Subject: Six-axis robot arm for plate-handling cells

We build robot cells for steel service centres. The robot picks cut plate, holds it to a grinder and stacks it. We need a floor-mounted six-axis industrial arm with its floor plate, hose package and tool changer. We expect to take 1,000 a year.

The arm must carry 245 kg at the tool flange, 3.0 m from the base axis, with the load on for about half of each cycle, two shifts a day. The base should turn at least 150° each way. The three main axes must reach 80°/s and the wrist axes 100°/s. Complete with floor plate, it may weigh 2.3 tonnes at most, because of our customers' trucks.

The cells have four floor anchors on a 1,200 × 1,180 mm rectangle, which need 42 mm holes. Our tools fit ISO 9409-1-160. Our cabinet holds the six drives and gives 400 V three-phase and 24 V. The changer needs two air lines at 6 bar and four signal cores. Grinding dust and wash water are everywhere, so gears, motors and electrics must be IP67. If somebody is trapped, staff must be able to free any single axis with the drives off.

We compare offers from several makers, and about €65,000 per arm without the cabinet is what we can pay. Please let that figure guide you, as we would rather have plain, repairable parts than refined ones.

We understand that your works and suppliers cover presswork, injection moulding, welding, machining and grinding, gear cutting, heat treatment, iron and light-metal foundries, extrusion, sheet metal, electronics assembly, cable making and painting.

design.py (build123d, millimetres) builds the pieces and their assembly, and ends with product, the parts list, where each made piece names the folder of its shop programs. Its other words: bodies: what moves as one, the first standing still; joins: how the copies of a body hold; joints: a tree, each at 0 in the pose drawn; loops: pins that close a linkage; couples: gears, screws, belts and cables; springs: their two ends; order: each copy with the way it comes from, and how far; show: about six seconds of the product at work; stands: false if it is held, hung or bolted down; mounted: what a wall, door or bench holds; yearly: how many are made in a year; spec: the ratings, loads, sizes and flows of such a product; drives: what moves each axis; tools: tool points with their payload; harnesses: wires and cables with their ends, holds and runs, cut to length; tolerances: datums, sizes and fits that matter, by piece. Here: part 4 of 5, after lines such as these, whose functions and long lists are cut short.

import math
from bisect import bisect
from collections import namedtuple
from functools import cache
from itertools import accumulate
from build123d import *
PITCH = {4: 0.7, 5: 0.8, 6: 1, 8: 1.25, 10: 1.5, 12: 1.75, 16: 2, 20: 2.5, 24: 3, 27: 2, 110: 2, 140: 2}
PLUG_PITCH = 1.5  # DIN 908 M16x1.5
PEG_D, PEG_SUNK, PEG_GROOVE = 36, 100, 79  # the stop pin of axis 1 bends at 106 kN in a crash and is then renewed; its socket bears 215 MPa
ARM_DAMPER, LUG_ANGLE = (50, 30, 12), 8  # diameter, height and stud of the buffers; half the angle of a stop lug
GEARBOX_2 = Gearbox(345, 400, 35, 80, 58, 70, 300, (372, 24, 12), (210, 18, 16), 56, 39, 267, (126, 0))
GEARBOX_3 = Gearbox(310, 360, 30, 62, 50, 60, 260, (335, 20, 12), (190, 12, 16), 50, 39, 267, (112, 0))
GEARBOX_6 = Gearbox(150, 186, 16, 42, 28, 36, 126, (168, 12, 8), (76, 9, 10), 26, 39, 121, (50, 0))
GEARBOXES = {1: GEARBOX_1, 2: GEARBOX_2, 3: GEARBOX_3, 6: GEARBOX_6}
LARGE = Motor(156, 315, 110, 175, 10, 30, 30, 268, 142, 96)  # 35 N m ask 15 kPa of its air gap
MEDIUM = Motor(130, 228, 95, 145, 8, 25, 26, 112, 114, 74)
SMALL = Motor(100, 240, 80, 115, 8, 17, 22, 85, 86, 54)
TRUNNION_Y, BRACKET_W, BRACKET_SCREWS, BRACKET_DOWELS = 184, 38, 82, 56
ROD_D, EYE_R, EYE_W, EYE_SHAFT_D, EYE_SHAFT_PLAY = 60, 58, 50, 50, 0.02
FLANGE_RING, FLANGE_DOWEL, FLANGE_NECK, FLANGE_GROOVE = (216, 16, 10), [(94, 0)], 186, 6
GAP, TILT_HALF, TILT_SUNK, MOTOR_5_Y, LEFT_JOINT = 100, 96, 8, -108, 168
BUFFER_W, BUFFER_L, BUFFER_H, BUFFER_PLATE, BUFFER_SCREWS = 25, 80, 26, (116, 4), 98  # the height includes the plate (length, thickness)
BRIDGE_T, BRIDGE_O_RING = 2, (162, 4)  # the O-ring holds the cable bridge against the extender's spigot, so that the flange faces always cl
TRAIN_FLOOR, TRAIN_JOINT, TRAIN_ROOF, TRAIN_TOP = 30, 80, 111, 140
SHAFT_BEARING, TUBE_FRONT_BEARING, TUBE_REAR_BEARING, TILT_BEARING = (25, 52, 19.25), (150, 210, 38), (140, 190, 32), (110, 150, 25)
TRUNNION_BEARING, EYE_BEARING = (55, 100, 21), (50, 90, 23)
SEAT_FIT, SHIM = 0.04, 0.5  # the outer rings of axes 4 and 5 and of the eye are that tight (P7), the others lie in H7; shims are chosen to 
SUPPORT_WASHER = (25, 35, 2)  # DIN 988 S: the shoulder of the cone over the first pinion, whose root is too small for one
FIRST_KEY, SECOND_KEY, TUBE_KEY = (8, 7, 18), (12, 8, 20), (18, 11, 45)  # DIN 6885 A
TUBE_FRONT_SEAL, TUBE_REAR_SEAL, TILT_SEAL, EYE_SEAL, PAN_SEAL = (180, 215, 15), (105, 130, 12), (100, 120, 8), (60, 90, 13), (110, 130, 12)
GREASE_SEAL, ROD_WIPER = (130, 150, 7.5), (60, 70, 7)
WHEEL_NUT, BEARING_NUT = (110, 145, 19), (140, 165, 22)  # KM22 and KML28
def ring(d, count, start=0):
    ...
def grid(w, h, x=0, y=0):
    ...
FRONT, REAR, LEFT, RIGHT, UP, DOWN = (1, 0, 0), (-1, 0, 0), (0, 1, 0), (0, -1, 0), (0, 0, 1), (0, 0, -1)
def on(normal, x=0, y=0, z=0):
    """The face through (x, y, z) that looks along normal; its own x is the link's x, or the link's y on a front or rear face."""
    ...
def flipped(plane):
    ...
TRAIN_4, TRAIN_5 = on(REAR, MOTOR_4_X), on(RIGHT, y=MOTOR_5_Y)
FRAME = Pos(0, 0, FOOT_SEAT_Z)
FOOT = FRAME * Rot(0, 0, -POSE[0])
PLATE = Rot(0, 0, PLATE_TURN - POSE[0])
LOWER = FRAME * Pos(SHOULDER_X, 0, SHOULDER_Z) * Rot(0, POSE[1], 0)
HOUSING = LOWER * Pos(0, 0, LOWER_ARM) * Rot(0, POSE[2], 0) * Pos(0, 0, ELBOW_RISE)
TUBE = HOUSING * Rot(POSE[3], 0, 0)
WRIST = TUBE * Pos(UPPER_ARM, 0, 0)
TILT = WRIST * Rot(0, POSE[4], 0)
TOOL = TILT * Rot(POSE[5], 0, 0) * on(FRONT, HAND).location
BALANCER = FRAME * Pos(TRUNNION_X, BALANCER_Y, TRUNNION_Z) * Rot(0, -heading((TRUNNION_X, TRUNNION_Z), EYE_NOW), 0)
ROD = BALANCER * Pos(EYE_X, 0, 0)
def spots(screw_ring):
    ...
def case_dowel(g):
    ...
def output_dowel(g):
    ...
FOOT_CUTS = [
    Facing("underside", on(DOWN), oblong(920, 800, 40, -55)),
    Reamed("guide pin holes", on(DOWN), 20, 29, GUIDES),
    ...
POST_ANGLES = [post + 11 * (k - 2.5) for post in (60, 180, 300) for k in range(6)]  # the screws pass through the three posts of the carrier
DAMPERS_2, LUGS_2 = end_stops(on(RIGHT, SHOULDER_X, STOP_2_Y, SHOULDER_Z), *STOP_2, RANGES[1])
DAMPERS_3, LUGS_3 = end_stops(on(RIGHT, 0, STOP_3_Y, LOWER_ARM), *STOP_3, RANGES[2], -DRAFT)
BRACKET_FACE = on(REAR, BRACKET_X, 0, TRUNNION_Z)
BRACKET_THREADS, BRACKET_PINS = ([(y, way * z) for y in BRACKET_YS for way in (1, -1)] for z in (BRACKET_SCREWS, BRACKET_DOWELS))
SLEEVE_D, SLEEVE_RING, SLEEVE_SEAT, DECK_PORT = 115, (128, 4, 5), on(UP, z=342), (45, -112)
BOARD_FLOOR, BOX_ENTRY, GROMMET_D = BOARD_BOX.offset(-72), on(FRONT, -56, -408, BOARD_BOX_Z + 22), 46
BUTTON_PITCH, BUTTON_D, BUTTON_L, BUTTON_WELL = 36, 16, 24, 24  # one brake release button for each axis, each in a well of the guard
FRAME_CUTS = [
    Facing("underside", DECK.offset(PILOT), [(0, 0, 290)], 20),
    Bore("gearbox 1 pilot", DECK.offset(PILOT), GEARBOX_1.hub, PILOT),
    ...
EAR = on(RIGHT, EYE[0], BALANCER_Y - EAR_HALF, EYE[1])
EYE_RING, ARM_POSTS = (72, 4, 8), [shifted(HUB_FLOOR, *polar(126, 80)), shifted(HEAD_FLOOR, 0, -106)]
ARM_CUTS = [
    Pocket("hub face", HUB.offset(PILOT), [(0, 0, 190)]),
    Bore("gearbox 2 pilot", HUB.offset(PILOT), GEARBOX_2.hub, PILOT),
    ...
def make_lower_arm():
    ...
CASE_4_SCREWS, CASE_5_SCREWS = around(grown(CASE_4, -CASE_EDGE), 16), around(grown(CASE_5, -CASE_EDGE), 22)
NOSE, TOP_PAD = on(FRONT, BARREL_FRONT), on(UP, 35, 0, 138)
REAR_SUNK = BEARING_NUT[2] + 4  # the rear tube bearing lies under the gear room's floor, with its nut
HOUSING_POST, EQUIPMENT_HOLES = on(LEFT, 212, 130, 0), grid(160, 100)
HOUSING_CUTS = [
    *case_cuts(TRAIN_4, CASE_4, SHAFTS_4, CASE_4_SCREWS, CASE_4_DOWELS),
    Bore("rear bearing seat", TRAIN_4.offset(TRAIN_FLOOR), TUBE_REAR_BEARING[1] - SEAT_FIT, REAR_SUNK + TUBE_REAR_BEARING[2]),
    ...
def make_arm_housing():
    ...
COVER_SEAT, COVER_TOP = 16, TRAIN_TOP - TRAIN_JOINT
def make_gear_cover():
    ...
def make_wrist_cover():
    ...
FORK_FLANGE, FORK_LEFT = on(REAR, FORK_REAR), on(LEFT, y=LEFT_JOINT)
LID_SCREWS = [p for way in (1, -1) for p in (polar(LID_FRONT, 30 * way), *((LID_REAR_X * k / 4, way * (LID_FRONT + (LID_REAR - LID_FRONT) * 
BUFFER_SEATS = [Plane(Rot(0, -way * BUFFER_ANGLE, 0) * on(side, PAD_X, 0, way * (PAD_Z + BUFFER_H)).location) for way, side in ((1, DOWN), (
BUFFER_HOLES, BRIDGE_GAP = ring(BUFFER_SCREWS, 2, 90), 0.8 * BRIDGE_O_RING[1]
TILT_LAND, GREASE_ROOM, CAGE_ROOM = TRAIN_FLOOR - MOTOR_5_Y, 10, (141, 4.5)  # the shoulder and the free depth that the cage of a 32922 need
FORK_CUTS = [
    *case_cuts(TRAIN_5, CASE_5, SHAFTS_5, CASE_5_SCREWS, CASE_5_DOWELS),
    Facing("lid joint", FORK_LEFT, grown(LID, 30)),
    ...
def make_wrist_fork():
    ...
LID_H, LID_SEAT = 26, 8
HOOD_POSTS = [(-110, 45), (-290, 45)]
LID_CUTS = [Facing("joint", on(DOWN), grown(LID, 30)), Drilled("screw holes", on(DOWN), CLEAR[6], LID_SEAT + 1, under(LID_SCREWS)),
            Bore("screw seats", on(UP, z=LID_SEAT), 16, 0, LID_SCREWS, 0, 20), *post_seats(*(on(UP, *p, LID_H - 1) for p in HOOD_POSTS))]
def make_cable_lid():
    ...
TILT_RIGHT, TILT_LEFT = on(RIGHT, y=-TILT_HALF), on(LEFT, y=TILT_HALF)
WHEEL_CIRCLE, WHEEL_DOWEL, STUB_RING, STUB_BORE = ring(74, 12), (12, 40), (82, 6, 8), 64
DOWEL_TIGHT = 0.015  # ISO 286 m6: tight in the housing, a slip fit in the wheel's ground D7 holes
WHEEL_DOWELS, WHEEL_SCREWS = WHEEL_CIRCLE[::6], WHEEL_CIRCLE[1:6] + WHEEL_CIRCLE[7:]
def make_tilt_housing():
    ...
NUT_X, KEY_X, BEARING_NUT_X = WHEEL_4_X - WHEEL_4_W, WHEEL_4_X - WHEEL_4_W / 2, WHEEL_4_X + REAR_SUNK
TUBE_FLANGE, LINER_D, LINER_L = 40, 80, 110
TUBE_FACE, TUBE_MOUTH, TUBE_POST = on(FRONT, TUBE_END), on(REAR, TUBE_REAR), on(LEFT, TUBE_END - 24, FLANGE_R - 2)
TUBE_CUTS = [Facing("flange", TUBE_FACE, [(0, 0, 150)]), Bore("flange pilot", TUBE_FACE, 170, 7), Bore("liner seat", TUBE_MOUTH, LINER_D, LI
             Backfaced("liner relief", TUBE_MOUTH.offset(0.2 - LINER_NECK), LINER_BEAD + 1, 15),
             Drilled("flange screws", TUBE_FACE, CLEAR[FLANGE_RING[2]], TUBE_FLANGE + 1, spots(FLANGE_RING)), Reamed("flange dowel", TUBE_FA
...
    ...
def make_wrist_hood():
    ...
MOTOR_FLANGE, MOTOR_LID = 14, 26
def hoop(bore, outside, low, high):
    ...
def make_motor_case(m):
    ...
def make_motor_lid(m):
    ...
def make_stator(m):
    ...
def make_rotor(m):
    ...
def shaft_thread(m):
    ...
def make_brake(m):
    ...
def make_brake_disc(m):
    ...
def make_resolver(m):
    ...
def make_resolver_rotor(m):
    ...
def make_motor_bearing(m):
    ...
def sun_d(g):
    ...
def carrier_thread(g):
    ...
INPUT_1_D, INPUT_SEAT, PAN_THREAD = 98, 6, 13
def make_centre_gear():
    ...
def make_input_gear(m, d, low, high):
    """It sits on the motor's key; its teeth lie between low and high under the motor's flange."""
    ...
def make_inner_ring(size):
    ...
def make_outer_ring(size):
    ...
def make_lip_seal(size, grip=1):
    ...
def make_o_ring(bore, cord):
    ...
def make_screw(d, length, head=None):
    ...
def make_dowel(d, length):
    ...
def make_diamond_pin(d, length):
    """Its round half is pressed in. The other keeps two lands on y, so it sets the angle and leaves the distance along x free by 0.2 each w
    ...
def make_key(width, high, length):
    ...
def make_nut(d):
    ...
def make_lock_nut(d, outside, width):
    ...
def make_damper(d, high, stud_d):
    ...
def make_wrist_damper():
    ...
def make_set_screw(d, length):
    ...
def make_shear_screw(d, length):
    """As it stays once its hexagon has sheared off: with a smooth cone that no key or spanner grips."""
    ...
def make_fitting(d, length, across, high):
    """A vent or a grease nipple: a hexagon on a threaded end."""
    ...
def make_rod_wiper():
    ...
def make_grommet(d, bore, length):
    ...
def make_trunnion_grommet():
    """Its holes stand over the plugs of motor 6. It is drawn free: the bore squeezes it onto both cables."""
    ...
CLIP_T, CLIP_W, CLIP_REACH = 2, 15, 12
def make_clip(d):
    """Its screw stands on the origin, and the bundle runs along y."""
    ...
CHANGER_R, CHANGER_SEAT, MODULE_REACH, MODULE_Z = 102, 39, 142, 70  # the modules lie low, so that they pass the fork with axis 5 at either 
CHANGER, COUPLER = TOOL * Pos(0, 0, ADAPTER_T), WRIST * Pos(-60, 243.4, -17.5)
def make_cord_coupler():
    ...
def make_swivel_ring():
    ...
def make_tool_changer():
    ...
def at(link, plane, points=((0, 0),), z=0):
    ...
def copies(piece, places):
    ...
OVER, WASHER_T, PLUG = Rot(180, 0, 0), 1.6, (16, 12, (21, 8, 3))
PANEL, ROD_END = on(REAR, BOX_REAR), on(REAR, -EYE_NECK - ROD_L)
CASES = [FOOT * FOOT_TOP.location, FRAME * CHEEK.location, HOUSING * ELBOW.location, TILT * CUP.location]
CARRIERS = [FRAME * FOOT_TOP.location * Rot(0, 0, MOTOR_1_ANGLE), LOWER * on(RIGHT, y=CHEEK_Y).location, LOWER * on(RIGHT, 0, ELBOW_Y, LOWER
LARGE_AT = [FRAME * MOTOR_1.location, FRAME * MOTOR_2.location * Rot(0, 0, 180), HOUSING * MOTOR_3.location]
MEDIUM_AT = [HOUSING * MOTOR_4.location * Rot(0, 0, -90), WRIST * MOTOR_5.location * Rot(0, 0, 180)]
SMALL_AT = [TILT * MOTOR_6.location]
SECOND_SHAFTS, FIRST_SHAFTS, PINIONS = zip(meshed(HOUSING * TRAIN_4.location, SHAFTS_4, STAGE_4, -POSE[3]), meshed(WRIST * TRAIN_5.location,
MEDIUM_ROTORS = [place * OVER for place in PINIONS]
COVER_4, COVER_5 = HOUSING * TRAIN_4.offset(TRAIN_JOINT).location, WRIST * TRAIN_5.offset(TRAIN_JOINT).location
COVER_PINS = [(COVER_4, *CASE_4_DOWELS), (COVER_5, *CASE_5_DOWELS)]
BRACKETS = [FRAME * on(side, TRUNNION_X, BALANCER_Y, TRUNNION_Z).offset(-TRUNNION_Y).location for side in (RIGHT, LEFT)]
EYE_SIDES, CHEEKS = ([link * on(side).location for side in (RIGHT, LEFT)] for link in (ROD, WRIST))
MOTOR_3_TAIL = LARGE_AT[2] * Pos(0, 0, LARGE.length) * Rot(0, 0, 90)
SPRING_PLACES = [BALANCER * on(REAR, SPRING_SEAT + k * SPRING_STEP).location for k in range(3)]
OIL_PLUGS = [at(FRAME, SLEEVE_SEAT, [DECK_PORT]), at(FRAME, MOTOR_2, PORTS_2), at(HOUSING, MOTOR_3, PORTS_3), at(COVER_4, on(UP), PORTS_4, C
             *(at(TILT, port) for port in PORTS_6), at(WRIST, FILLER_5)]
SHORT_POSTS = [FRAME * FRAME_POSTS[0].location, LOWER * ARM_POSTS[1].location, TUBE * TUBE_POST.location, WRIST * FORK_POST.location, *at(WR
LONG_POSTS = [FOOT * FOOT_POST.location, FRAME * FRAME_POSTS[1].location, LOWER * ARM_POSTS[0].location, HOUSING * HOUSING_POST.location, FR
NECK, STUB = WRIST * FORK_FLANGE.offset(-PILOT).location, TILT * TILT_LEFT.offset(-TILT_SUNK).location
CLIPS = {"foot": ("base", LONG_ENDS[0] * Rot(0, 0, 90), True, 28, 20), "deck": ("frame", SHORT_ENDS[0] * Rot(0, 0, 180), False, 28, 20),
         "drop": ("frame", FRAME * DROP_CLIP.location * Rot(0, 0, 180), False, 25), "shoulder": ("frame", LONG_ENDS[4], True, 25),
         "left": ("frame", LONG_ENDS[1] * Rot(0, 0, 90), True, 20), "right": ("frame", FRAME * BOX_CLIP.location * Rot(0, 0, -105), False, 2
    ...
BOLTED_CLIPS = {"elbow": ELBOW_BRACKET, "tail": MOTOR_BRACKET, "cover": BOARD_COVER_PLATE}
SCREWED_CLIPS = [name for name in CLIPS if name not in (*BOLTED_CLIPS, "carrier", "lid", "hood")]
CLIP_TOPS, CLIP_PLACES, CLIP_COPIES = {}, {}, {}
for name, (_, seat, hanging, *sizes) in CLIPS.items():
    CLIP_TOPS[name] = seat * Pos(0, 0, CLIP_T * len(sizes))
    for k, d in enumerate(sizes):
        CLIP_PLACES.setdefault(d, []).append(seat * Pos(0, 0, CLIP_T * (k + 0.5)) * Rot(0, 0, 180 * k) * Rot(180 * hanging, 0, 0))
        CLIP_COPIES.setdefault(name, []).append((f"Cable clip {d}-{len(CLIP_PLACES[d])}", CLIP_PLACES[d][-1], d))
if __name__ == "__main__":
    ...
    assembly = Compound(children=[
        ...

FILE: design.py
        *copies(make_screw(10, 25), at(TOOL, on(UP), spots(GEARBOX_6.out_ring), DISC_SEAT)),  # Gearbox 6 output screw
        *copies(make_diamond_pin(8, 20), [place * Pos(*case_dowel(g)[0], -10) for place, g in zip(CASES, GEARBOXES.values())]),  # Case dowel
        *copies(make_diamond_pin(8, 20), [place * Pos(*output_dowel(g)[0], g.out + 10) * Rot(0, 0, g.dowel[1]) * OVER for place, g in zip(CARRIERS, GEARBOXES.values())]),  # Output dowel
        CARRIERS[0] * make_centre_gear(),  # Centre gear-1
        *copies(make_motor_case(LARGE), LARGE_AT),  # Large motor case
        *copies(make_motor_lid(LARGE), LARGE_AT),  # Large motor lid
        *copies(make_stator(LARGE), LARGE_AT),  # Large stator
        *copies(make_rotor(LARGE), LARGE_AT),  # Large rotor
        *copies(make_brake(LARGE), LARGE_AT),  # Large brake
        *copies(make_brake_disc(LARGE), LARGE_AT),  # Large brake disc
        *copies(make_resolver(LARGE), LARGE_AT),  # Large resolver
        *copies(make_resolver_rotor(LARGE), LARGE_AT),  # Large resolver rotor
        *copies(make_motor_bearing(LARGE), [p * Pos(0, 0, z) for p in LARGE_AT for z in (6, 0.58 * LARGE.length)]),  # Large motor bearing
        *copies(make_lip_seal((LARGE.shaft, 2 * LARGE.shaft, 7)), [p * Pos(0, 0, 4) * OVER for p in LARGE_AT]),  # Large motor seal
        *copies(make_o_ring(LARGE.pilot + 4, 2), [p * Pos(0, 0, 0.8) for p in LARGE_AT]),  # Large motor O-ring
        *copies(make_screw(10, 30), [p for motor in LARGE_AT for p in at(motor, on(UP), ring(LARGE.circle, 4, 45), MOTOR_FLANGE)]),  # Large motor screw
        *copies(make_motor_case(MEDIUM), MEDIUM_AT),  # Medium motor case
        *copies(make_motor_lid(MEDIUM), MEDIUM_AT),  # Medium motor lid
        *copies(make_stator(MEDIUM), MEDIUM_AT),  # Medium stator
        *copies(make_rotor(MEDIUM), MEDIUM_ROTORS),  # Medium rotor
        *copies(make_brake(MEDIUM), MEDIUM_AT),  # Medium brake
        *copies(make_brake_disc(MEDIUM), MEDIUM_ROTORS),  # Medium brake disc
        *copies(make_resolver(MEDIUM), MEDIUM_AT),  # Medium resolver
        *copies(make_resolver_rotor(MEDIUM), MEDIUM_ROTORS),  # Medium resolver rotor
        *copies(make_motor_bearing(MEDIUM), [p * Pos(0, 0, z) for p in MEDIUM_AT for z in (6, 0.58 * MEDIUM.length)]),  # Medium motor bearing
        *copies(make_lip_seal((MEDIUM.shaft, 2 * MEDIUM.shaft, 7)), [p * Pos(0, 0, 4) * OVER for p in MEDIUM_AT]),  # Medium motor seal
        *copies(make_o_ring(MEDIUM.pilot + 4, 2), [p * Pos(0, 0, 0.8) for p in MEDIUM_AT]),  # Medium motor O-ring
        *copies(make_screw(8, 30), [p for motor in MEDIUM_AT for p in at(motor, on(UP), ring(MEDIUM.circle, 4, 45), MOTOR_FLANGE)]),  # Medium motor screw
        *copies(make_motor_case(SMALL), SMALL_AT),  # Small motor case
        *copies(make_motor_lid(SMALL), SMALL_AT),  # Small motor lid
        *copies(make_stator(SMALL), SMALL_AT),  # Small stator
        *copies(make_rotor(SMALL), SMALL_AT),  # Small rotor
        *copies(make_brake(SMALL), SMALL_AT),  # Small brake
        *copies(make_brake_disc(SMALL), SMALL_AT),  # Small brake disc
        *copies(make_resolver(SMALL), SMALL_AT),  # Small resolver
        *copies(make_resolver_rotor(SMALL), SMALL_AT),  # Small resolver rotor
        *copies(make_motor_bearing(SMALL), [p * Pos(0, 0, z) for p in SMALL_AT for z in (6, 0.58 * SMALL.length)]),  # Small motor bearing
        *copies(make_lip_seal((SMALL.shaft, 2 * SMALL.shaft, 7)), [p * Pos(0, 0, 4) * OVER for p in SMALL_AT]),  # Small motor seal
        *copies(make_o_ring(SMALL.pilot + 4, 2), [p * Pos(0, 0, 0.8) for p in SMALL_AT]),  # Small motor O-ring
        *copies(make_screw(8, 30), [p for motor in SMALL_AT for p in at(motor, on(UP), ring(SMALL.circle, 4, 45), MOTOR_FLANGE)]),  # Small motor screw
        LARGE_AT[0] * make_input_gear(LARGE, INPUT_1_D, 70, 90),  # Input gear 1-1
        LARGE_AT[1] * make_input_gear(LARGE, sun_d(GEARBOX_2), 38, 56),  # Input gear 2-1
        LARGE_AT[2] * make_input_gear(LARGE, sun_d(GEARBOX_3), 35, 49),  # Input gear 3-1
        SMALL_AT[0] * make_input_gear(SMALL, sun_d(GEARBOX_6), 30, 41),  # Input gear 6-1
        *copies(make_screw(8, 20), [p * OVER * Pos(0, 0, LARGE.reach + INPUT_SEAT) for p in LARGE_AT]),  # Input gear screw
        *copies(make_screw(5, 20), [p * OVER * Pos(0, 0, SMALL.reach + INPUT_SEAT) for p in SMALL_AT]),  # Small input gear screw
        LOWER * make_lower_arm(),  # Lower arm-1
        *copies(make_damper(*ARM_DAMPER), [link * seat.location for link, seats in ((FRAME, DAMPERS_2), (LOWER, DAMPERS_3)) for seat in seats]),  # Arm damper
        *copies(make_wrist_damper(), [WRIST * seat.location for seat in BUFFER_SEATS]),  # Damper
        *copies(make_screw(6, 16), [p for seat in BUFFER_SEATS for p in at(WRIST, seat, BUFFER_HOLES, BUFFER_PLATE[1])]),  # Damper screw
        BALANCER * make_balancer_housing(),  # Balancer housing-1
        *copies(make_set_screw(8, 10), at(BALANCER, CAN_TOOLING.plane, CAN_TOOLING.at, -5)),  # Tooling plug
        BALANCER * CAN_BACK.location * make_end_plate(),  # End plate-1
        *copies(make_shear_screw(10, 25), at(BALANCER, CAN_BACK, spots(END_RING), END_PLATE_T)),  # End plate screw
        BALANCER * CAN_BACK.offset(END_PLATE_T).location * make_balancer_cap(),  # Balancer cap-1
        BALANCER * CAN_BACK.offset(END_PLATE_T + 20).location * make_fitting(12, 10, 17, 6),  # Vent-1
        *copies(make_screw(6, 12), at(BALANCER, CAN_BACK, spots(CAP_RING), END_PLATE_T + 6)),  # Cap screw
        BALANCER * CAN_MOUTH.location * make_guide_sleeve(),  # Guide sleeve-1
        *copies(make_screw(8, 25), at(BALANCER, CAN_MOUTH, spots(GUIDE_RING), GUIDE_FLANGE)),  # Guide screw
        *copies(hoop(BUSH[0], BUSH[1] + 0.09, 0, BUSH[2]), [BALANCER * CAN_MOUTH.offset(z).location for z in (-GUIDE_L, FRONT_BUSH)]),  # Guide bush
        BALANCER * CAN_MOUTH.offset(FRONT_BUSH + BUSH[2]).location * make_rod_wiper(),  # Rod wiper-1
        SPRING_PLACES[0] * make_outer_spring(),  # Outer spring-1
        SPRING_PLACES[1] * make_middle_spring(),  # Middle spring-1
        SPRING_PLACES[2] * make_inner_spring(),  # Inner spring-1
        EYE_SIDES[0] * make_rod_eye(),  # Rod eye-1
        EYE_SIDES[0] * GREASE_WAY.plane.location * make_fitting(6, 5, 7, 3),  # Grease nipple-1
        ROD * on(REAR, -EYE_NECK).location * make_pull_rod(),  # Pull rod-1
        ROD * ROD_END.location * make_piston(),  # Piston-1
        *copies(make_screw(12, 60), at(ROD, ROD_END, spots(PISTON_RING), PISTON_T)),  # Piston screw
        *copies(make_inner_ring(EYE_BEARING), at(ROD, on(LEFT), z=-EYE_BEARING[2] / 2)),  # Eye bearing inner ring
        *copies(make_outer_ring(EYE_BEARING), at(ROD, on(LEFT), z=-EYE_BEARING[2] / 2)),  # Eye bearing outer ring
        *copies(make_lip_seal(EYE_SEAL), [p * Pos(0, 0, EYE_W / 2) * OVER for p in EYE_SIDES]),  # Eye seal
        *copies(make_eye_spacer(), [p * Pos(0, 0, EYE_BEARING[2] / 2) for p in EYE_SIDES]),  # Eye spacer
        LOWER * EAR.location * make_eye_shaft(),  # Eye shaft-1
        *copies(make_screw(8, 25), at(LOWER, EAR, spots(EYE_RING), 10)),  # Eye shaft screw
        *copies(make_trunnion_bracket(), BRACKETS),  # Trunnion bracket
        *copies(make_inner_ring(TRUNNION_BEARING), [p * Pos(0, 0, TRUNNION_Y - TRUNNION_END) for p in BRACKETS]),  # Trunnion bearing inner ring
        *copies(make_outer_ring(TRUNNION_BEARING), [p * Pos(0, 0, TRUNNION_Y - TRUNNION_END) for p in BRACKETS]),  # Trunnion bearing outer ring
        *copies(make_screw(16, 50), [p for bracket in BRACKETS for p in at(bracket, flipped(BRACKET_HOLES.plane), BRACKET_HOLES.at, BRACKET_FOOT)]),  # Bracket screw
        *copies(make_dowel(8, 20), at(FRAME, BRACKET_FACE, BRACKET_PINS[::2], -10)),  # Bracket dowel
        HOUSING * make_arm_housing(),  # Arm housing-1
        COVER_4 * make_gear_cover(),  # Gear cover-1
        *copies(make_screw(8, 30), at(COVER_4, on(UP), CASE_4_SCREWS, COVER_SEAT)),  # Gear cover screw
        TUBE * make_arm_tube(),  # Arm tube-1
        *copies(make_inner_ring(TUBE_FRONT_BEARING), at(HOUSING, NOSE, z=-18 - TUBE_FRONT_BEARING[2])),  # Front tube bearing inner ring
        *copies(make_outer_ring(TUBE_FRONT_BEARING), at(HOUSING, NOSE, z=-18 - TUBE_FRONT_BEARING[2])),  # Front tube bearing outer ring
        *copies(make_inner_ring(TUBE_REAR_BEARING), at(HOUSING, TRAIN_4, z=TRAIN_FLOOR - REAR_SUNK - TUBE_REAR_BEARING[2])),  # Rear tube bearing inner ring
        *copies(make_outer_ring(TUBE_REAR_BEARING), at(HOUSING, TRAIN_4, z=TRAIN_FLOOR - REAR_SUNK - TUBE_REAR_BEARING[2])),  # Rear tube bearing outer ring
        HOUSING * NOSE.offset(-1).location * OVER * make_lip_seal(TUBE_FRONT_SEAL),  # Front tube seal-1
        COVER_4 * Pos(0, 0, COVER_TOP + 5) * OVER * make_lip_seal(TUBE_REAR_SEAL),  # Rear tube seal-1
        TUBE * TRAIN_4.location * make_roll_wheel(),  # Roll wheel-1
        TUBE * on(LEFT, KEY_X, 58).location * make_key(*TUBE_KEY),  # Tube key-1
        TUBE * on(REAR, NUT_X).location * make_lock_nut(*WHEEL_NUT),  # Lock nut-1
        TUBE * on(REAR, BEARING_NUT_X).location * make_lock_nut(*BEARING_NUT),  # Bearing nut-1
        TUBE * TUBE_MOUTH.location * make_tube_liner(),  # Tube liner-1
        *copies(make_motor_pinion(), PINIONS),  # Motor pinion
        *copies(make_screw(5, 60), [p * Pos(0, 0, MOTOR_PINION_TEETH.high) for p in PINIONS]),  # Pinion screw
        *copies(make_first_pinion_shaft(), FIRST_SHAFTS),  # First pinion shaft
        *copies(make_first_wheel(), FIRST_SHAFTS),  # First wheel
        *copies(make_key(*FIRST_KEY), [p * Pos(FIRST_SEAT / 2 - 4, 0, FIRST_KEY_Z) * Rot(0, 90, 0) for p in FIRST_SHAFTS]),  # First key
        *copies(hoop(SUPPORT_WASHER[0] + 0.1, SUPPORT_WASHER[1], 0, SUPPORT_WASHER[2]), [p * Pos(0, 0, FIRST_SHAFT_TEETH.high) for p in FIRST_SHAFTS]),  # Support washer
        *copies(make_second_pinion_shaft(), SECOND_SHAFTS),  # Second pinion shaft
        *copies(make_second_wheel(), SECOND_SHAFTS),  # Second wheel
        *copies(make_key(*SECOND_KEY), [p * Pos(SECOND_SEAT / 2 - 5, 0, SECOND_KEY_Z) * Rot(0, 90, 0) for p in SECOND_SHAFTS]),  # Second key
        *copies(make_inner_ring(SHAFT_BEARING), [p * Pos(0, 0, z) for p in FIRST_SHAFTS + SECOND_SHAFTS for z in (JOURNAL_LOW, TRAIN_ROOF)]),  # Shaft bearing inner ring
        *copies(make_outer_ring(SHAFT_BEARING), [p * Pos(0, 0, z) for p in FIRST_SHAFTS + SECOND_SHAFTS for z in (JOURNAL_LOW, TRAIN_ROOF)]),  # Shaft bearing outer ring
        *copies(hoop(42, 51.8, 0, SHIM), [p * Pos(0, 0, JOURNAL_HIGH) for p in FIRST_SHAFTS + SECOND_SHAFTS]),  # Shaft shim
        TUBE * TUBE_FACE.location * make_extender(),  # Extender-1
        *copies(make_screw(10, 55), at(TUBE, flipped(TUBE_FACE), spots(FLANGE_RING), TUBE_FLANGE)),  # Tube flange screw
        *copies(make_screw(10, 40), at(WRIST, FORK_FLANGE, ring(*FLANGE_RING[:2]), EXTENDER_FLANGE)),  # Wrist flange screw
        WRIST * make_wrist_fork(),  # Wrist fork-1
        NECK * OVER * make_cable_bridge(),  # Cable bridge-1
        NECK * OVER * Pos(0, 0, BRIDGE_T + BRIDGE_GAP / 2) * make_o_ring(*BRIDGE_O_RING),  # Bridge O-ring-1
        NECK * OVER * Pos(0, 0, BRIDGE_T) * make_grommet(GROMMET_D, 16, 10),  # Wrist grommet-1
        COVER_5 * make_wrist_cover(),  # Wrist cover-1
        *copies(make_screw(8, 30), at(COVER_5, on(UP), CASE_5_SCREWS, COVER_SEAT)),  # Wrist cover screw
        WRIST * FORK_LEFT.location * make_cable_lid(),  # Cable lid-1
        *copies(make_screw(6, 16), at(WRIST, FORK_LEFT, LID_SCREWS, LID_SEAT)),  # Lid screw
        WRIST * FORK_LEFT.location * Pos(HOOD_X, 0, LID_H - 1 + CLIP_T) * Rot(0, 0, 90) * make_wrist_hood(),  # Wrist hood-1
        *copies(make_screw(6, 12), at(WRIST, FORK_LEFT, HOOD_POSTS, LID_H + SHORT_POST_L + CLIP_T + 1)),  # Hood screw
        TILT * make_tilt_housing(),  # Tilt housing-1
        TILT * TRAIN_5.location * make_tilt_wheel(),  # Tilt wheel-1
        TILT * TRAIN_5.offset(HUB_END + 0.8).location * make_o_ring(HUB_O_RING, 2),  # Hub O-ring-1
        *copies(make_screw(12, 70), at(TILT, TRAIN_5, WHEEL_SCREWS, WHEEL_SEAT)),  # Tilt wheel screw
        *copies(make_dowel(WHEEL_DOWEL[0] + DOWEL_TIGHT, WHEEL_DOWEL[1]), at(TILT, TRAIN_5, WHEEL_DOWELS, HUB_END - WHEEL_DOWEL[1] / 2)),  # Wheel dowel
        STUB * make_hollow_trunnion(),  # Hollow trunnion-1
        STUB * Pos(0, 0, STUB_STEP) * make_trunnion_grommet(),  # Trunnion grommet-1
        STUB * Pos(0, 0, STUB_TOP) * make_cable_carrier(),  # Cable carrier-1
        *copies(make_screw(6, 12), at(STUB, on(UP), CARRIER_SCREWS, STUB_TOP + CARRIER_T)),  # Carrier screw
        CLIP_TOPS["carrier"] * make_screw(6, 8),  # Carrier clip screw-1
        *copies(make_screw(8, 65), at(TILT, TILT_LEFT, spots(STUB_RING), STUB_SEAT - TILT_SUNK)),  # Trunnion screw
        *copies(make_inner_ring(TILT_BEARING), [p * Pos(0, 0, TILT_LAND - TILT_BEARING[2]) for p in CHEEKS]),  # Tilt bearing inner ring
        *copies(make_outer_ring(TILT_BEARING), [p * Pos(0, 0, TILT_LAND - TILT_BEARING[2]) for p in CHEEKS]),  # Tilt bearing outer ring
        *copies(make_lip_seal(TILT_SEAL), [p * Pos(0, 0, GAP + 0.5) for p in CHEEKS]),  # Tilt seal
        CHEEKS[1] * Pos(0, 0, TILT_LAND) * hoop(TILT_BEARING[0] + 0.2, 125, 0, SHIM),  # Tilt shim-1
        CHEEKS[1] * Pos(0, 0, TILT_LAND + GREASE_ROOM) * OVER * make_lip_seal(GREASE_SEAL),  # Grease seal-1
        *copies(make_dowel(8, 20), [place * Pos(*a, -10) for place, a, _ in COVER_PINS]),  # Dowel
        TOOL * make_tool_disc(),  # Tool disc-1
        *copies(make_diamond_pin(12, 24), [*at(TOOL, on(UP), DISC_HOLES[:1], -12), CHANGER * Pos(*CHANGER_DOWELS[0], -12) * Rot(0, 0, 90)]),  # Tool dowel
        TOOL * make_changer_adapter(),  # Changer adapter-1
        *copies(make_screw(12, 25), at(TOOL, on(UP), DISC_HOLES[1::2], ADAPTER_SEAT)),  # Adapter screw
        COUPLER * make_cord_coupler(),  # Cord coupler-1
        CHANGER * make_swivel_ring(),  # Swivel ring-1
        CHANGER * make_tool_changer(),  # Tool changer-1
        *copies(make_screw(10, 55), at(CHANGER, on(UP), ring(*CHANGER_RING[:2]), CHANGER_SEAT)),  # Changer screw
        *copies(make_screw(*PLUG), [p for places in OIL_PLUGS for p in places]),  # Oil plug
        *copies(make_short_post(), SHORT_POSTS),  # Short post
        *copies(make_long_post(), LONG_POSTS),  # Long post
        HOUSING * TOP_PAD.location * ELBOW_SEAT * make_elbow_bracket(),  # Elbow bracket-1
        *copies(make_screw(12, 20), at(HOUSING, TOP_PAD, EQUIPMENT_HOLES[:2], ELBOW_BRACKET.thick)),  # Elbow bracket screw
        MOTOR_3_TAIL * make_motor_bracket(),  # Motor bracket-1
        *copies(make_screw(6, 16), at(MOTOR_3_TAIL, on(UP), ring(50, 2), MOTOR_BRACKET.thick)),  # Motor bracket screw
        *copies(make_clip(14), CLIP_PLACES[14]),  # Cable clip 14
        *copies(make_clip(20), CLIP_PLACES[20]),  # Cable clip 20
        *copies(make_clip(25), CLIP_PLACES[25]),  # Cable clip 25
        *copies(make_clip(28), CLIP_PLACES[28]),  # Cable clip 28
        *copies(make_clip(31), CLIP_PLACES[31]),  # Cable clip 31
        *copies(make_clip(39), CLIP_PLACES[39]),  # Cable clip 39
        *copies(make_screw(6, 12), [CLIP_TOPS[name] for name in SCREWED_CLIPS]),  # Clip screw
        *copies(make_screw(6, 20), [CLIP_TOPS[name] for name in BOLTED_CLIPS]),  # Clip bolt
        *copies(make_nut(6), [CLIPS[name][1] * OVER * Pos(0, 0, bracket.thick) for name, bracket in BOLTED_CLIPS.items()]),  # Clip nut
    ])


# ---------------------------------------------------------------- Parts list

def point(place, x=0, y=0, z=0):
    return [round(v, 3) for v in (place * Pos(x, y, z)).position]


def way(place, direction=UP):
    return [round(v, 6) for v in ((place * Pos(*direction)).position - place.position).normalized()]


def some(name, last, first=1):
    return [f"{name}-{k}" for k in range(first, last + 1)]


def made(material, finish, *names):
    return {name: {"folder": name.lower().replace(" ", "_"), "material": material, "finish": finish} for name in names}


def bought(name, grams, finish="steel", material="steel", **more):
    return {"bought": name, "grams": grams, "finish": finish, "material": material, **more}


def thread(d, z0, z1, male=False, x=0, y=0, pitch=None):
    return {"male": male, "d": d, "pitch": pitch or PITCH[d], "from": [x, y, z0], "to": [x, y, z1]}


WHITE, DARK, BLACKENED, RUBBER = "#eeeeea paint", "#3b3e45 paint", "blackened steel", dict(finish="black rubber", material="rubber NBR")
PIECES = {
    **made("ductile iron", WHITE, "Foot", "Frame", "Lower arm", "Balancer housing", "Arm housing", "Arm tube", "Extender", "Tilt housing"),
    **made("aluminium A356", WHITE, "Wrist fork", "Gear cover", "Wrist cover", "Cable lid"),
    **made("mild steel S235", DARK, "Floor plate", "Edge bar"),
    **made("mild steel S235", WHITE, "End plate", "Trunnion bracket", "Elbow bracket", "Guide sleeve"),
    **made("mild steel S235", BLACKENED, "Eye spacer"),

    **made("mild steel S235", "zinc steel", "Motor bracket", "Cable carrier", "Torque arm"),
    **made("alloy steel 42CrMo4", BLACKENED, "Guide pin", "Stop pin", "Piston", "Eye shaft", "Hollow trunnion"),
    **made("alloy steel 42CrMo4", WHITE, "Rod eye"),
    **made("alloy steel 42CrMo4", "steel", "Centre tube"),
    **made("alloy steel 42CrMo4", "chrome", "Pull rod"),
    **made("alloy steel 42CrMo4", "nickel", "Tool disc", "Short post", "Long post"),
    **made("case-hardening steel 16MnCr5", "steel", "Motor pinion", "First wheel", "First pinion shaft", "Second wheel", "Second pinion shaft", "Roll wheel", "Tilt wheel"),
    **made("aluminium 6061-T6", "aluminium", "Changer adapter", "Oil pan"),
    **made("aluminium 6061-T6", WHITE, "Balancer cap"),
    **made("acetal (POM)", "black plastic", "Cable sleeve", "Tube liner"),
    **made("steel DC01", WHITE, "Rear cover", "Wrist hood"),
    **made("steel DC01", "#747a7f paint", "Board cover"),
    **made("mild steel S235", "#747a7f paint", "Button guard"),
    **made("aluminium 6061-T6", "#f2c500 paint", "Warning sign"),
    **made("steel DC01", "zinc steel", "Connector plate", "Cable bridge"),
    **made("foam", "black rubber", "Cover gasket"),  # closed-cell EPDM
    **made("spring steel", "black paint", "Outer spring", "Middle spring", "Inner spring"),
    **made("FR4", "green plastic", "Measurement board", "Brake release board"),
    "Foot bolt": {"bought": "ISO4017 M24x60"}, "Foot washer": {"bought": "ISO7089 M24"}, "Earth washer": {"bought": "ISO7089 M6"},
    "Cover washer": {"bought": "ISO7089 M6"}, "Power socket nut": {"bought": "ISO10511 M4"}, **{f"{name} nut": {"bought": "ISO7040 M6"} for name in ("Panel", "Earth", "Clip")}, "Clip bolt": {"bought": "ISO4762 M6x20"},
    **{name: {"bought": "ISO2338 8x20"} for name in ("Dowel", "Pan dowel", "Bracket dowel")}, "Tooling plug": {"bought": "ISO4026 M8x10"}, "Stop pin screw": {"bought": "ISO4026 M8x30"},
    **{name: bought("diamond dowel pin 8x20, hardened, shank ground to r6", 6) for name in ("Diamond pin", "Case dowel", "Output dowel")}, "Tool dowel": bought("diamond dowel pin 12x24, hardened, shank ground to r6", 17),
    "Wheel dowel": bought("hardened dowel pin ISO 8734 {}x{}".format(*WHEEL_DOWEL), 35), "Support washer": bought("hardened support washer DIN 988 S {}x{}x{}".format(*SUPPORT_WASHER), 7),
    "Bridge O-ring": {"bought": "ORING {}x{}".format(*BRIDGE_O_RING)},
    "Pan O-ring": {"bought": f"ORING {PAN_O_RING}x3"}, "Sleeve O-ring": {"bought": f"ORING {SLEEVE_D - 5}x3"}, "Deck O-ring": {"bought": f"ORING {DECK_O_RING}x3"}, "Hub O-ring": {"bought": f"ORING {HUB_O_RING}x2"},
    "Shaft shim": bought("shim washer DIN 988 42x52x0.5", 3), "Tilt shim": bought("shim washer 110x125x0.5", 11),
    "Power socket": bought("heavy-duty panel socket 16B, 40 crimp contacts 500 V 16 A, leading earth contacts with an earth rail of 12 terminals, IP67 with its sealed rear housing", 400, "grey paint", "aluminium"),
    "Signal socket": bought("M23 panel socket, 12 contacts 60 V 8 A", 70, "nickel", "brass", threads=[thread(25, 0, -16, True, pitch=1.5)]),
    "Socket nut": bought("panel nut M25x1.5", 12, "nickel", "brass", threads=[thread(25, 0, 5, pitch=1.5)]),
    "Air coupling": bought("push-in bulkhead coupling for 10 mm hose, 16 bar", 50, "nickel", "brass", threads=[thread(20, 0, -16, True, pitch=1.5)]),
    "Drain coupling": bought("self-closing bulkhead coupling for 10 mm oil hose", 60, "nickel", "brass", threads=[thread(20, 0, -16, True, pitch=1.5)]),
    "Drain elbow": bought("swivel elbow M16x1.5 with seal, for 10 mm oil hose", 70, "nickel", "brass", threads=[thread(16, 0, 12, True, pitch=PLUG_PITCH)]),
    "Coupling nut": bought("panel nut M20x1.5", 9, "nickel", "brass", threads=[thread(20, 0, 5, pitch=1.5)]),
    "Board spacer": bought("hexagon spacer M4x10, male and female", 3, "brass", "brass", threads=[thread(4, 0, -6, True), thread(4, BOARD_LIFT, 2)]),
    "Battery": bought("primary lithium thionyl chloride battery 3.6 V 2.1 Ah, fused, in a flanged case with lead", 30, "blue plastic", "ABS"),
    "Brake button": bought("flush panel push button 16 mm, momentary, IP67, 36 V 2 A, with two leads", 14, "steel", "steel", threads=[thread(BUTTON_D, 0, -12, True, pitch=1)]),
    "Button nut": bought("panel nut M16x1", 5, "nickel", "brass", threads=[thread(BUTTON_D, 0, 5, pitch=1)]),
    "Grommet": bought("split sealing grommet for a 46 mm hole and eight cables", 40, **RUBBER),
    "Wrist grommet": bought("split sealing grommet for a 46 mm hole and four cables", 28, **RUBBER),
    "Trunnion grommet": bought("split sealing grommet for a 64 mm bore and two 7 mm cables, IP67", 48, **RUBBER),
    **{f"Cable clip {d}": bought(f"hinged rubber-lined cable clip {d} mm with snap lock, for M6", d, "zinc steel") for d in CLIP_PLACES},
    "Cord coupler": bought("hybrid coupler for two 10 mm air hoses, four signals and earth", 240, "black plastic", "PA6"),
    "Damper": bought("polyurethane buffer 80x25x22, 92 Shore A, on a steel plate with two holes", 140, "black rubber", "steel"),
    "Arm damper": bought("polyurethane buffer 50x30, 92 Shore A, on a steel plate with M12 stud", 130, "black rubber", "steel", threads=[thread(12, 0, -16, True)]),
    **{f"{name} plug": bought("screw plug DIN 908 M16x1.5 with captive seal", 24, finish, threads=[thread(16, 0, -12, True, pitch=PLUG_PITCH)]) for name, finish in (("Oil", WHITE), ("Calibration", BLACKENED))},
    "Guide bush": bought("self-lubricating bronze bush with graphite plugs, 60x70x40", 320, "bronze", "bronze"),
    "Rod wiper": bought("rod wiper {}x{}x{} NBR".format(*ROD_WIPER), 15, **RUBBER),
    "End plate screw": bought("shear screw M10x25, class 8.8, whose hexagon breaks off once it is tight", 23, threads=[thread(10, 0, -25, True)]),
    "Vent": bought("membrane vent M12x1.5, IP67", 4, "grey plastic", "PA6", threads=[thread(12, 0, -10, True, pitch=PLUG_PITCH)]),
    "Grease nipple": bought("flush grease nipple DIN 3405 M6", 2, "zinc steel", threads=[thread(6, 0, -5, True)]),
    "Lock nut": bought("lock nut KM22, M110x2", 970, threads=[thread(WHEEL_NUT[0], 0, WHEEL_NUT[2])]),
    "Bearing nut": bought("lock nut KML28, M140x2", 990, threads=[thread(BEARING_NUT[0], 0, BEARING_NUT[2])]),
    **{name: bought("pneumatic swivel tool changer, robot side, 300 kg, spring-locked, two air ways and five slip rings, with 24 V lock and tool-present switches", grams, "steel", "aluminium")
       for name, grams in (("Tool changer", 7200), ("Swivel ring", 1400))},
    **{f"{name} key": bought("parallel key DIN 6885 A {}x{}x{}".format(*size), round(math.prod(size) * 0.007)) for name, size in (("First", FIRST_KEY), ("Second", SECOND_KEY), ("Tube", TUBE_KEY))},
    **{f"{name} seal": bought("radial lip seal {}x{}x{} NBR".format(*size), grams, **RUBBER) for name, size, grams in
       (("Front tube", TUBE_FRONT_SEAL, 230), ("Rear tube", TUBE_REAR_SEAL, 85), ("Tilt", TILT_SEAL, 50), ("Grease", GREASE_SEAL, 55), ("Eye", EYE_SEAL, 55), ("Pan", PAN_SEAL, 75))},
}
# Cap screws are class 12.9. Those without a lock nut, the posts, the rod and the tube's nut are set with thread-locking compound; only their threads are listed
for size, names in {
    "M4x8": ["Board", "Battery"], "M4x16": ["Socket"], "M5x20": ["Small input gear", "Sleeve"],
    "M5x40": ["Guide pin"], "M5x60": ["Pinion"], "M6x8": ["Carrier clip"], "M6x10": ["Foot earth"], "M6x12": ["Rear cover", "Board cover", "Cap", "Hood", "Clip", "Carrier"],
    "M6x16": ["Lid", "Panel", "Earth", "Motor bracket", "Damper", "Sign"], "M6x20": ["Guard"], "M6x25": ["Pan"], "M8x20": ["Input gear"], "M8x25": ["Guide", "Eye shaft"], "M8x30": ["Gearbox 6 case", "Medium motor", "Small motor", "Gear cover", "Wrist cover"],
    "M8x65": ["Trunnion"], "M10x25": ["Gearbox 6 output"], "M10x30": ["Large motor"],
    "M10x40": ["Wrist flange"], "M10x55": ["Tube flange", "Changer"], "M12x20": ["Elbow bracket"], "M12x25": ["Adapter"],
    "M12x50": ["Gearbox 3 case"], "M12x55": ["Gearbox 2 case"], "M12x60": ["Piston"], "M12x70": ["Tilt wheel"],
    "M16x35": ["Levelling"], "M16x50": ["Bar", "Gearbox 3 output", "Bracket"], "M16x55": ["Gearbox 2 output"], "M16x60": ["Gearbox 1 case"],
    "M16x180": ["Gearbox 1 output"],
}.items():
    PIECES.update({f"{name} screw": {"bought": f"ISO4762 {size}"} for name in names})
for name in ("Tube flange", "Wrist flange", "Gear cover", "Wrist cover", "Lid", "Large motor", "Medium motor", "End plate", "Cap", "Guide", "Bracket", *(f"Gearbox {n} case" for n in (1, 2, 3)), "Gearbox 2 output", "Gearbox 3 output"):
    PIECES[f"{name} screw"]["finish"] = WHITE  # their heads are painted with the arm
for name, finish in (("Foot bolt", WHITE), ("Foot washer", WHITE), ("Bar screw", "zinc steel"), ("Levelling screw", "zinc steel")):
    PIECES[name]["finish"] = finish
for name, kind, size, grams in (("Shaft", "tapered roller bearing 32205", SHAFT_BEARING, 190), ("Front tube", "tapered roller bearing 32930", TUBE_FRONT_BEARING, 3900), ("Rear tube", "tapered roller bearing 32928", TUBE_REAR_BEARING, 2550),
                                ("Tilt", "tapered roller bearing 32922", TILT_BEARING, 1250), ("Trunnion", "ball bearing 6211-2RS", TRUNNION_BEARING, 620), ("Eye", "spherical roller bearing 22210", EYE_BEARING, 600)):
    PIECES.update({f"{name} bearing {side} ring": bought("{}, {}x{}x{}".format(kind, *size), grams // 2) for side in ("inner", "outer")})

# The masses of reducers and motors, and their shares by part, are estimates
# Each rating is the lesser of the gearing's own (a mean over the work cycle, at 15 rpm) and of motor torque x ratio x efficiency.
# Stretched out with 245 kg, axis 2 holds 7400 N m at most beside the balancer; axis 3 holds 5950, which takes 26 of its motor's 35 N m.
# As on every arm's load diagram, the payload falls as its centre moves away from the flange.
RATED, PEAK = (4900, 7000, 6300, 1690, 1690, 720), (12000, 17000, 15500, 4200, 4000, 1800)
for n, shares in {1: (72, 58, 6, 1.3, 4.5, 0.4), 2: (39, 41, 5, 2, 3.2, 0.3), 3: (27, 28, 3.4, 1.35, 2.1, 0.25), 6: (3.6, 3.6, 0.45, 0.18, 0.28, 0.05)}.items():
    g = GEARBOXES[n]
    unit = f"cycloidal reducer {g.flange} mm, {RATED[n - 1]} N m, {g.ratio}:1, with main bearings and input gear"
    PIECES.update({f"Gearbox {n} {part}": bought(unit, round(kg * 1000)) for part, kg in zip(("case", "carrier", "disc", "crank", "bearing", "seal"), shares)})
    PIECES[f"Gearbox {n} case"].update(finish=WHITE)
    PIECES[f"Gearbox {n} seal"].update(RUBBER)
    PIECES[f"Gearbox {n} O-ring"] = {"bought": f"ORING {g.body - 5}x3"}
    PIECES[f"Input gear {n}"] = bought(unit, {1: 1600, 6: 90}.get(n, 400))
    if n == 1:
        PIECES["Centre gear"] = bought(unit, 12000)
        PIECES["Gearbox 1 case"]["threads"] = [thread(PAN_RING[2], -g.back, PAN_THREAD - g.back, False, *p) for p in spots(PAN_RING)]
    else:
        PIECES[f"Gearbox {n} carrier"]["threads"] = [thread(g.out_ring[2], g.out, g.out - carrier_thread(g), False, *p) for p in spots(g.out_ring)]

MOTOR_SHARES = {"motor case": (0.2, WHITE, "aluminium"), "motor lid": (0.03, WHITE, "aluminium"), "stator": (0.38, "copper", "copper"), "rotor": (0.19, "steel", "steel"), "brake": (0.14, BLACKENED, "steel"),
                "brake disc": (0.015, "steel", "steel"), "resolver": (0.009, "copper", "steel"), "resolver rotor": (0.003, "steel", "steel"), "motor bearing": (0.012, "steel", "steel"), "motor seal": (0.001, *RUBBER.values())}
for name, m, rating, kg in (("Large", LARGE, "6 kW, 35 N m 16 A at stall, 75 N m peak", 25), ("Medium", MEDIUM, "3 kW, 14 N m 7 A at stall, 34 N m peak", 12), ("Small", SMALL, "1.8 kW, 7.5 N m 4 A at stall, 19 N m peak", 7.5)):
    unit = f"AC servo motor {m.side} mm, 400 V, 4200 rpm, {rating}, with 24 V brake and resolver"
    PIECES.update({f"{name} {part}": bought(unit, round(share * kg * 1000), *look) for part, (share, *look) in MOTOR_SHARES.items()})
    PIECES[f"{name} rotor"]["threads"] = [thread(*shaft_thread(m))]
    PIECES[f"{name} motor O-ring"] = {"bought": f"ORING {m.pilot + 4}x2"}
PIECES["Large motor lid"]["threads"] = [thread(6, LARGE.length, LARGE.length - 12, False, *p) for p in ring(50, 2, 90)]

# Threads by which made pieces screw into each other
for name, work in {"Short post": SHORT_POST, "Long post": LONG_POST, "Pull rod": PULL_ROD}.items():
    PIECES[name]["threads"] = [thread(round(2 * work.outside[1][0]), work.outside[2][1], work.outside[0][1], True)]
for name, cuts in {"Foot": FOOT_CUTS, "Frame": FRAME_CUTS, "Lower arm": ARM_CUTS, "Arm housing": HOUSING_CUTS, "Arm tube": TUBE_CUTS, "Wrist fork": FORK_CUTS, "Cable lid": LID_CUTS, "Rod eye": EYE_CUTS}.items():
    PIECES[name]["threads"] = [{**thread(cut.d, 0, 0), "from": point(cut.plane.location, *p), "to": point(cut.plane.location, *p, -cut.depth)} for cut in cuts if cut.name in ("cable post", "rod") for p in cut.at]


# ---------------------------------------------------------------- Order of assembly; each step also says with which body its pieces move

BODIES, JOINS = {"base": []}, []


def put(body, names, place=None, travel=80, side=UP, into=None):
    """A step from that side of the place. body: one name, or one for each copy. into: the copy, or one for each, that they are pressed to."""
    names = [names] if isinstance(names, str) else names
    for k, name in enumerate(names):
        BODIES.setdefault(body if isinstance(body, str) else body[k], []).append(name)
        if host := into if isinstance(into, (str, type(None))) else into[k]:
            JOINS.append([name, host, "press"])
    return {"put": names, **({"from": way(place, side), "travel": travel} if place else {})}


def led(place, *moves):
    """The way out in several straight moves (side, length)."""
    return {"path": [[round(length * v, 3) for v in way(place, side)] for side, length in moves]}


def built(name, steps, place, travel, side=UP, then=()):
    return [{"group": name, "steps": steps}, {"put": [f"@{name}"], **(led(place, (side, travel), then) if then else {"from": way(place, side), "travel": travel})}]


def bearing(name, k, bodies, hosts, place, travel=60, side=UP):
    return put(bodies, [f"{name} bearing {ring_} ring-{k}" for ring_ in ("inner", "outer")], place, travel, side, hosts)


def gearbox(n, case_body, carrier_body, seat):
    k = list(GEARBOXES).index(n)
    name, place = f"Gearbox {n}", CASES[k]
    fixed = [f"{name} case-1", *some(f"{name} bearing", 2), f"{name} seal-1"]
    turning = [f"{name} carrier-1", *some(f"{name} disc", 2), *some(f"{name} crank", 3)] + ["Centre gear-1"] * (n == 1)  # discs, cranks and centre gear also spin in the carrier
    unit = put([case_body] * len(fixed) + [carrier_body] * len(turning), fixed + turning)
    return [put(case_body, f"Case dowel-{k + 1}", place, 20, into=seat), *built(name.lower(), [unit, put(case_body, f"{name} O-ring-1", place, 100, DOWN)], place, 150),
            *([put(case_body, "Torque arm-1", place, 40)] if n == 6 else []), put(case_body, some(f"{name} case screw", GEARBOXES[n].case_ring[1]), place)]


def output_screws(n, body, place, side, travel=80):
    return put(body, some(f"Gearbox {n} output screw", GEARBOXES[n].out_ring[1]), place, travel, side)


MOTORS = {1: ("Large", 1, "frame", LARGE_AT[0]), 2: ("Large", 2, "frame", LARGE_AT[1]), 3: ("Large", 3, "arm housing", LARGE_AT[2]),
          4: ("Medium", 1, "arm housing", MEDIUM_AT[0]), 5: ("Medium", 2, "upper arm", MEDIUM_AT[1]), 6: ("Small", 1, "tilt", SMALL_AT[0])}


def motor(n):
    size, k, body, place = MOTORS[n]
    fixed = [f"{size} {part}-{k}" for part in ("motor case", "motor lid", "stator", "brake", "resolver", "motor seal")] + some(f"{size} motor bearing", 2 * k, 2 * k - 1)
    turning, rotor = [f"{size} {part}-{k}" for part in ("rotor", "brake disc", "resolver rotor")], f"rotor {n}"
    gear, screw = (f"Motor pinion-{k}", f"Pinion screw-{k}") if size == "Medium" else (f"Input gear {n}-1", "Small input gear screw-1" if n == 6 else f"Input gear screw-{k}")
    steps = [put([body] * len(fixed) + [rotor] * len(turning), fixed + turning), put(rotor, gear, place, 40, DOWN, turning[0] if size == "Medium" else None), put(rotor, screw, place, 90, DOWN), put(body, f"{size} motor O-ring-{k}", place, 110, DOWN)]
    return [*built(f"motor {n}", steps, place, 350), put(body, some(f"{size} motor screw", 4 * k, 4 * k - 3), place, 350)]


def gear_train(n, *output):
    """The lower cups go in before the output wheel covers them. Each shaft gets its wheel and both cones at the bench; the two are lowered in mesh, and the upper cups follow."""
    k, case, lower, benches, upper = n - 3, MOTORS[n][2], [], [], []
    for stage, low, keyed, side in (("First", 2 * k - 1, FIRST_SHAFTS[k - 1], DOWN), ("Second", 2 * k + 3, SECOND_SHAFTS[k - 1], UP)):
        name, shaft = f"{stage.lower()} shaft {n}", f"{stage} pinion shaft-{k}"
        bench = [put(name, shaft), put(name, f"{stage} key-{k}", keyed, 30, FRONT), put(name, f"{stage} wheel-{k}", keyed, 60, side, shaft)]
        bench += [put(name, f"Support washer-{k}", keyed, 30)] if stage == "First" else []
        bench += [put(name, f"Shaft bearing inner ring-{j}", keyed, 30, end_, shaft) for j, end_ in ((low, DOWN), (low + 1, UP))]
        benches.append(bench)
        lower.append(put(case, f"Shaft bearing outer ring-{low}", keyed, 90))
        upper += [put(case, f"Shaft bearing outer ring-{low + 1}", keyed, 30), put(case, f"Shaft shim-{(low + 1) // 2}", keyed, 20)]
    cluster = [*benches[0], *built(f"second shaft {n}", benches[1], Pos(), 40, tuple(SECOND_SHAFTS[k - 1].position - FIRST_SHAFTS[k - 1].position))]
    return [*lower, *output, *built(f"gear cluster {n}", cluster, FIRST_SHAFTS[k - 1], 150), *upper]


def post(body, length, k):
    return put(body, f"{length} post-{k}", (SHORT_POSTS if length == "Short" else LONG_POSTS)[k - 1], 20)


def clips(*names):
    """Each clip goes onto its seat, and a screw follows, but for those on the carrier and under the hood, which have their own."""
    steps = []
    for name in names:
        body, seat, *_ = CLIPS[name]
        steps += [put(body, copy, seat, 32) for copy, *_ in CLIP_COPIES[name]]
        if name in SCREWED_CLIPS:
            steps.append(put(body, f"Clip screw-{SCREWED_CLIPS.index(name) + 1}", seat, 32))
        elif name in BOLTED_CLIPS:
            k = list(BOLTED_CLIPS).index(name) + 1
            steps += [put(body, f"Clip bolt-{k}", seat, 32), put(body, f"Clip nut-{k}", seat, 15, DOWN)]
    return steps


def dampers(body, link, seats, first):
    return [put(body, f"Arm damper-{k}", link * seat.location, 25) for k, seat in enumerate(seats, first)]


def oil_plugs(body, k):
    before = sum(map(len, OIL_PLUGS[:k]))
    return put(body, some("Oil plug", before + len(OIL_PLUGS[k]), before + 1), OIL_PLUGS[k][0], 20)


# Both gear covers, the cable lid, the hollow trunnion, and the balancer's plugs, sleeve, end plate and cap lie on flange sealant, which is no piece
TURRET = [put("base", "Foot-1"), put("base", "Calibration plug-1", FOOT, 20, FRONT), put("base", "Earth washer-3", FOOT, 20, DOWN), put("base", "Foot earth screw-1", FOOT, 20, DOWN), post("base", "Long", 1), *clips("foot"),
          *gearbox(1, "base", "frame", "Foot-1"), put("frame", "Deck O-ring-1", FRAME, 20),
          *built("frame", [put("frame", "Frame-1"), put("frame", "Output dowel-1", FRAME, 20, DOWN, "Frame-1"), put("frame", "Stop pin-1", FRAME, PEG_SUNK + 5, DOWN), put("frame", "Stop pin screw-1", FRAME, 40, FRONT)], FRAME, 120), output_screws(1, "frame", FRAME, DOWN, 340),
          put("base", "Pan O-ring-1", FOOT, 150, DOWN), put("base", some("Pan dowel", 2), FOOT, 150, DOWN, "Gearbox 1 case-1"),
          *built("oil pan", [put("base", "Oil pan-1"), put("base", "Pan seal-1", FOOT, 20, into="Oil pan-1"), put("base", "Drain elbow-1", FOOT, 20, DOWN)], FOOT, 150, DOWN),
          put("base", some("Pan screw", PAN_RING[1]), FOOT, 150, DOWN)]
CONNECTOR_BOX = [put("base", "Connector plate-1"), put("base", ["Power socket-1", *some("Signal socket", 2), *some("Air coupling", 2), "Drain coupling-1"], FOOT, 45, REAR), put("base", some("Socket screw", 4), FOOT, 40, REAR),
                 put("base", [*some("Power socket nut", 4), *some("Socket nut", 2), *some("Coupling nut", 3), *some("Earth washer", 2)], FOOT, 40, FRONT),
                 put("base", some("Earth screw", 2), FOOT, 40, FRONT), put("base", some("Earth nut", 2), FOOT, 20, REAR),
                 put("base", "Rear cover-1", FOOT, 200), put("base", some("Panel screw", 3), FOOT, 20), put("base", some("Panel nut", 3)) | led(FOOT, (DOWN, 15), (FRONT, 180))]
SPRINGS = [f"{name} spring-1" for name in ("Outer", "Middle", "Inner")]
BALANCER_UNIT = [
    put("balancer", "Balancer housing-1"), put("balancer", some("Tooling plug", 6), BALANCER, 40, FRONT),
    *built("rod guide", [put("balancer", "Guide sleeve-1"), put("balancer", "Guide bush-1", BALANCER, 50, REAR, "Guide sleeve-1"), put("balancer", "Guide bush-2", BALANCER, 60, FRONT, "Guide sleeve-1"),
                         put("balancer", "Rod wiper-1", BALANCER, 20, FRONT, "Guide sleeve-1")], BALANCER, 190, FRONT),
    put("balancer", some("Guide screw", 6), BALANCER, 40, FRONT), put("balancer", SPRINGS, BALANCER, 570, REAR),  # a press holds them short until the end plate is on, and a jack until the eye shaft is in
    *built("piston and rod", [put("rod", "Pull rod-1"), put("rod", "Piston-1", ROD, 30, REAR), put("rod", some("Piston screw", 4), ROD, 75, REAR)], ROD, 730, REAR),
    *built("eye", [put("rod", "Rod eye-1"), put("rod", "Grease nipple-1", EYE_SIDES[0] * GREASE_WAY.plane.location, 15), bearing("Eye", 1, ["lower arm", "rod"], [None, "Rod eye-1"], ROD, 50, RIGHT),
                   *(step for k, side in enumerate(EYE_SIDES, 1) for step in (put("rod", f"Eye seal-{k}", side, 30, into="Rod eye-1"), put("lower arm", f"Eye spacer-{k}", side, 30)))], ROD, 50, FRONT),
    put("balancer", "End plate-1", BALANCER, 30, REAR), put("balancer", some("End plate screw", 12), BALANCER, 40, REAR), put("balancer", "Balancer cap-1", BALANCER, 30, REAR), put("balancer", [*some("Cap screw", 4), "Vent-1"], BALANCER, 40, REAR),
    *(step for k, place in enumerate(BRACKETS, 1) for step in (bearing("Trunnion", k, ["balancer", "frame"], ["Balancer housing-1", None], place, 40, DOWN), put("frame", f"Trunnion bracket-{k}", place, 40, DOWN)))]
UPPER_ARM_UNIT = [
    put("arm housing", "Arm housing-1"), put("arm housing", "Front tube bearing outer ring-1", TUBE, 70, FRONT, "Arm housing-1"),
    *built("arm tube", [put("upper arm", "Arm tube-1"), put("arm housing", "Front tube seal-1", TUBE, 550, REAR, "Arm housing-1"),  # a split drift pushes the seal home as the tube goes in
                        put("upper arm", "Front tube bearing inner ring-1", TUBE, 550, REAR, "Arm tube-1")], TUBE, 590, FRONT),
    bearing("Rear tube", 1, ["upper arm", "arm housing"], ["Arm tube-1", "Arm housing-1"], TUBE, 190, REAR),
    put("upper arm", "Bearing nut-1", TUBE, 160, REAR),  # it sets the preload cold, by the tube's drag, before the wheel is shrunk on
    *gear_train(4, put("upper arm", "Tube key-1", TUBE, 20, LEFT), put("upper arm", "Roll wheel-1", TUBE, 130, REAR, "Arm tube-1"), put("upper arm", "Lock nut-1", TUBE, 80, REAR)),
    put("arm housing", ["Dowel-1", "Diamond pin-1"], COVER_4, 20, into="Arm housing-1"), put("arm housing", "Gear cover-1", COVER_4), put("arm housing", some("Gear cover screw", len(CASE_4_SCREWS)), COVER_4),
    put("arm housing", "Rear tube seal-1", COVER_4, 30, into="Gear cover-1"), put("upper arm", "Tube liner-1", TUBE, 125, REAR, "Arm tube-1"), oil_plugs("arm housing", 3), *gearbox(3, "arm housing", "lower arm", "Arm housing-1"),
    oil_plugs("arm housing", 2), *motor(3), *motor(4), post("arm housing", "Long", 4), post("arm housing", "Long", 6), post("upper arm", "Short", 3),
    put("arm housing", "Elbow bracket-1", HOUSING), put("arm housing", some("Elbow bracket screw", 2), HOUSING), put("arm housing", "Motor bracket-1", MOTOR_3_TAIL), put("arm housing", some("Motor bracket screw", 2), MOTOR_3_TAIL)]
WRIST_UNIT = [
    put("upper arm", "Wrist fork-1"),
    *(put("upper arm", names, WRIST * seat.location, 40) for k, seat in enumerate(BUFFER_SEATS, 1) for names in (f"Damper-{k}", some("Damper screw", 2 * k, 2 * k - 1))),
    *(step for k, cheek in enumerate(CHEEKS, 1) for step in (put("upper arm", f"Tilt seal-{k}", cheek, 90, into="Wrist fork-1"), put("upper arm", f"Tilt bearing outer ring-{k}", cheek, 90, into="Wrist fork-1"))),
    *built("axis 6 unit", [put("tilt", "Tilt housing-1"), oil_plugs("tilt", 5), oil_plugs("tilt", 6), *gearbox(6, "tilt", "tool", "Tilt housing-1"), *motor(6),
                           *built("tool disc", [put("tool", "Tool disc-1"), put("tool", "Output dowel-4", TOOL, 20, DOWN, "Tool disc-1"), put("tool", "Tool dowel-1", TOOL, 20, into="Tool disc-1")], TOOL, 30),
                           output_screws(6, "tool", TOOL, UP)], TOOL, 350),
    put("tilt", some("Wheel dowel", 2), COVER_5, 110, into="Tilt housing-1"), put("tilt", "Hub O-ring-1", COVER_5, 110),
    *gear_train(5, *built("tilt wheel", [put("tilt", "Tilt wheel-1"), put("tilt", "Tilt bearing inner ring-1", COVER_5, 60, DOWN, "Tilt wheel-1")], COVER_5, 110),
                put("tilt", some("Tilt wheel screw", len(WHEEL_SCREWS)), COVER_5, 120)),
    *built("trunnion", [put("tilt", "Hollow trunnion-1"), put("tilt", "Tilt shim-1", WRIST, 60, RIGHT), put("tilt", "Tilt bearing inner ring-2", WRIST, 60, RIGHT, "Hollow trunnion-1")], WRIST, 90, LEFT),
    put("tilt", some("Trunnion screw", STUB_RING[1]), WRIST, 100, LEFT), put("upper arm", "Grease seal-1", WRIST, 40, LEFT, "Wrist fork-1"),
    put("upper arm", ["Dowel-2", "Diamond pin-2"], COVER_5, 20, into="Wrist fork-1"), put("upper arm", "Wrist cover-1", COVER_5), put("upper arm", some("Wrist cover screw", len(CASE_5_SCREWS)), COVER_5), oil_plugs("upper arm", 4), oil_plugs("upper arm", 7), *motor(5),
    put("tilt", "Cable carrier-1", STUB, 40), put("tilt", some("Carrier screw", 2), STUB, 40), *clips("carrier", "loop", "cheek"), put("tilt", "Carrier clip screw-1", STUB, 40),
    post("upper arm", "Short", 4), put("upper arm", "Bridge O-ring-1", WRIST, 20, REAR), put("upper arm", "Cable bridge-1", WRIST, 20, REAR),
    put("upper arm", "Diamond pin-4", WRIST, 20, REAR, "Wrist fork-1"), put("upper arm", "Extender-1", WRIST, 30, REAR),
    *(put("upper arm", some("Wrist flange screw", last, last - 7)) | led(WRIST * FORK_FLANGE.location, (UP, 50), (side, 200)) for last, side in ((8, LEFT), (16, RIGHT)))]
ORDER = [
    put("base", "Floor plate-1"), put("base", some("Edge bar", 2) + some("Guide pin", 2), PLATE), put("base", some("Bar screw", 6) + some("Levelling screw", 4) + some("Guide pin screw", 2), PLATE),
    *built("turret", TURRET, FOOT, 80),
    *(put("base", [f"Foot {part}-{k}", f"Foot {part}-{k + 4}"]) | led(FOOT, (UP, 70), ((*corner, 0), 400)) for part in ("washer", "bolt") for k, corner in enumerate(grid(2, 2), 1)),
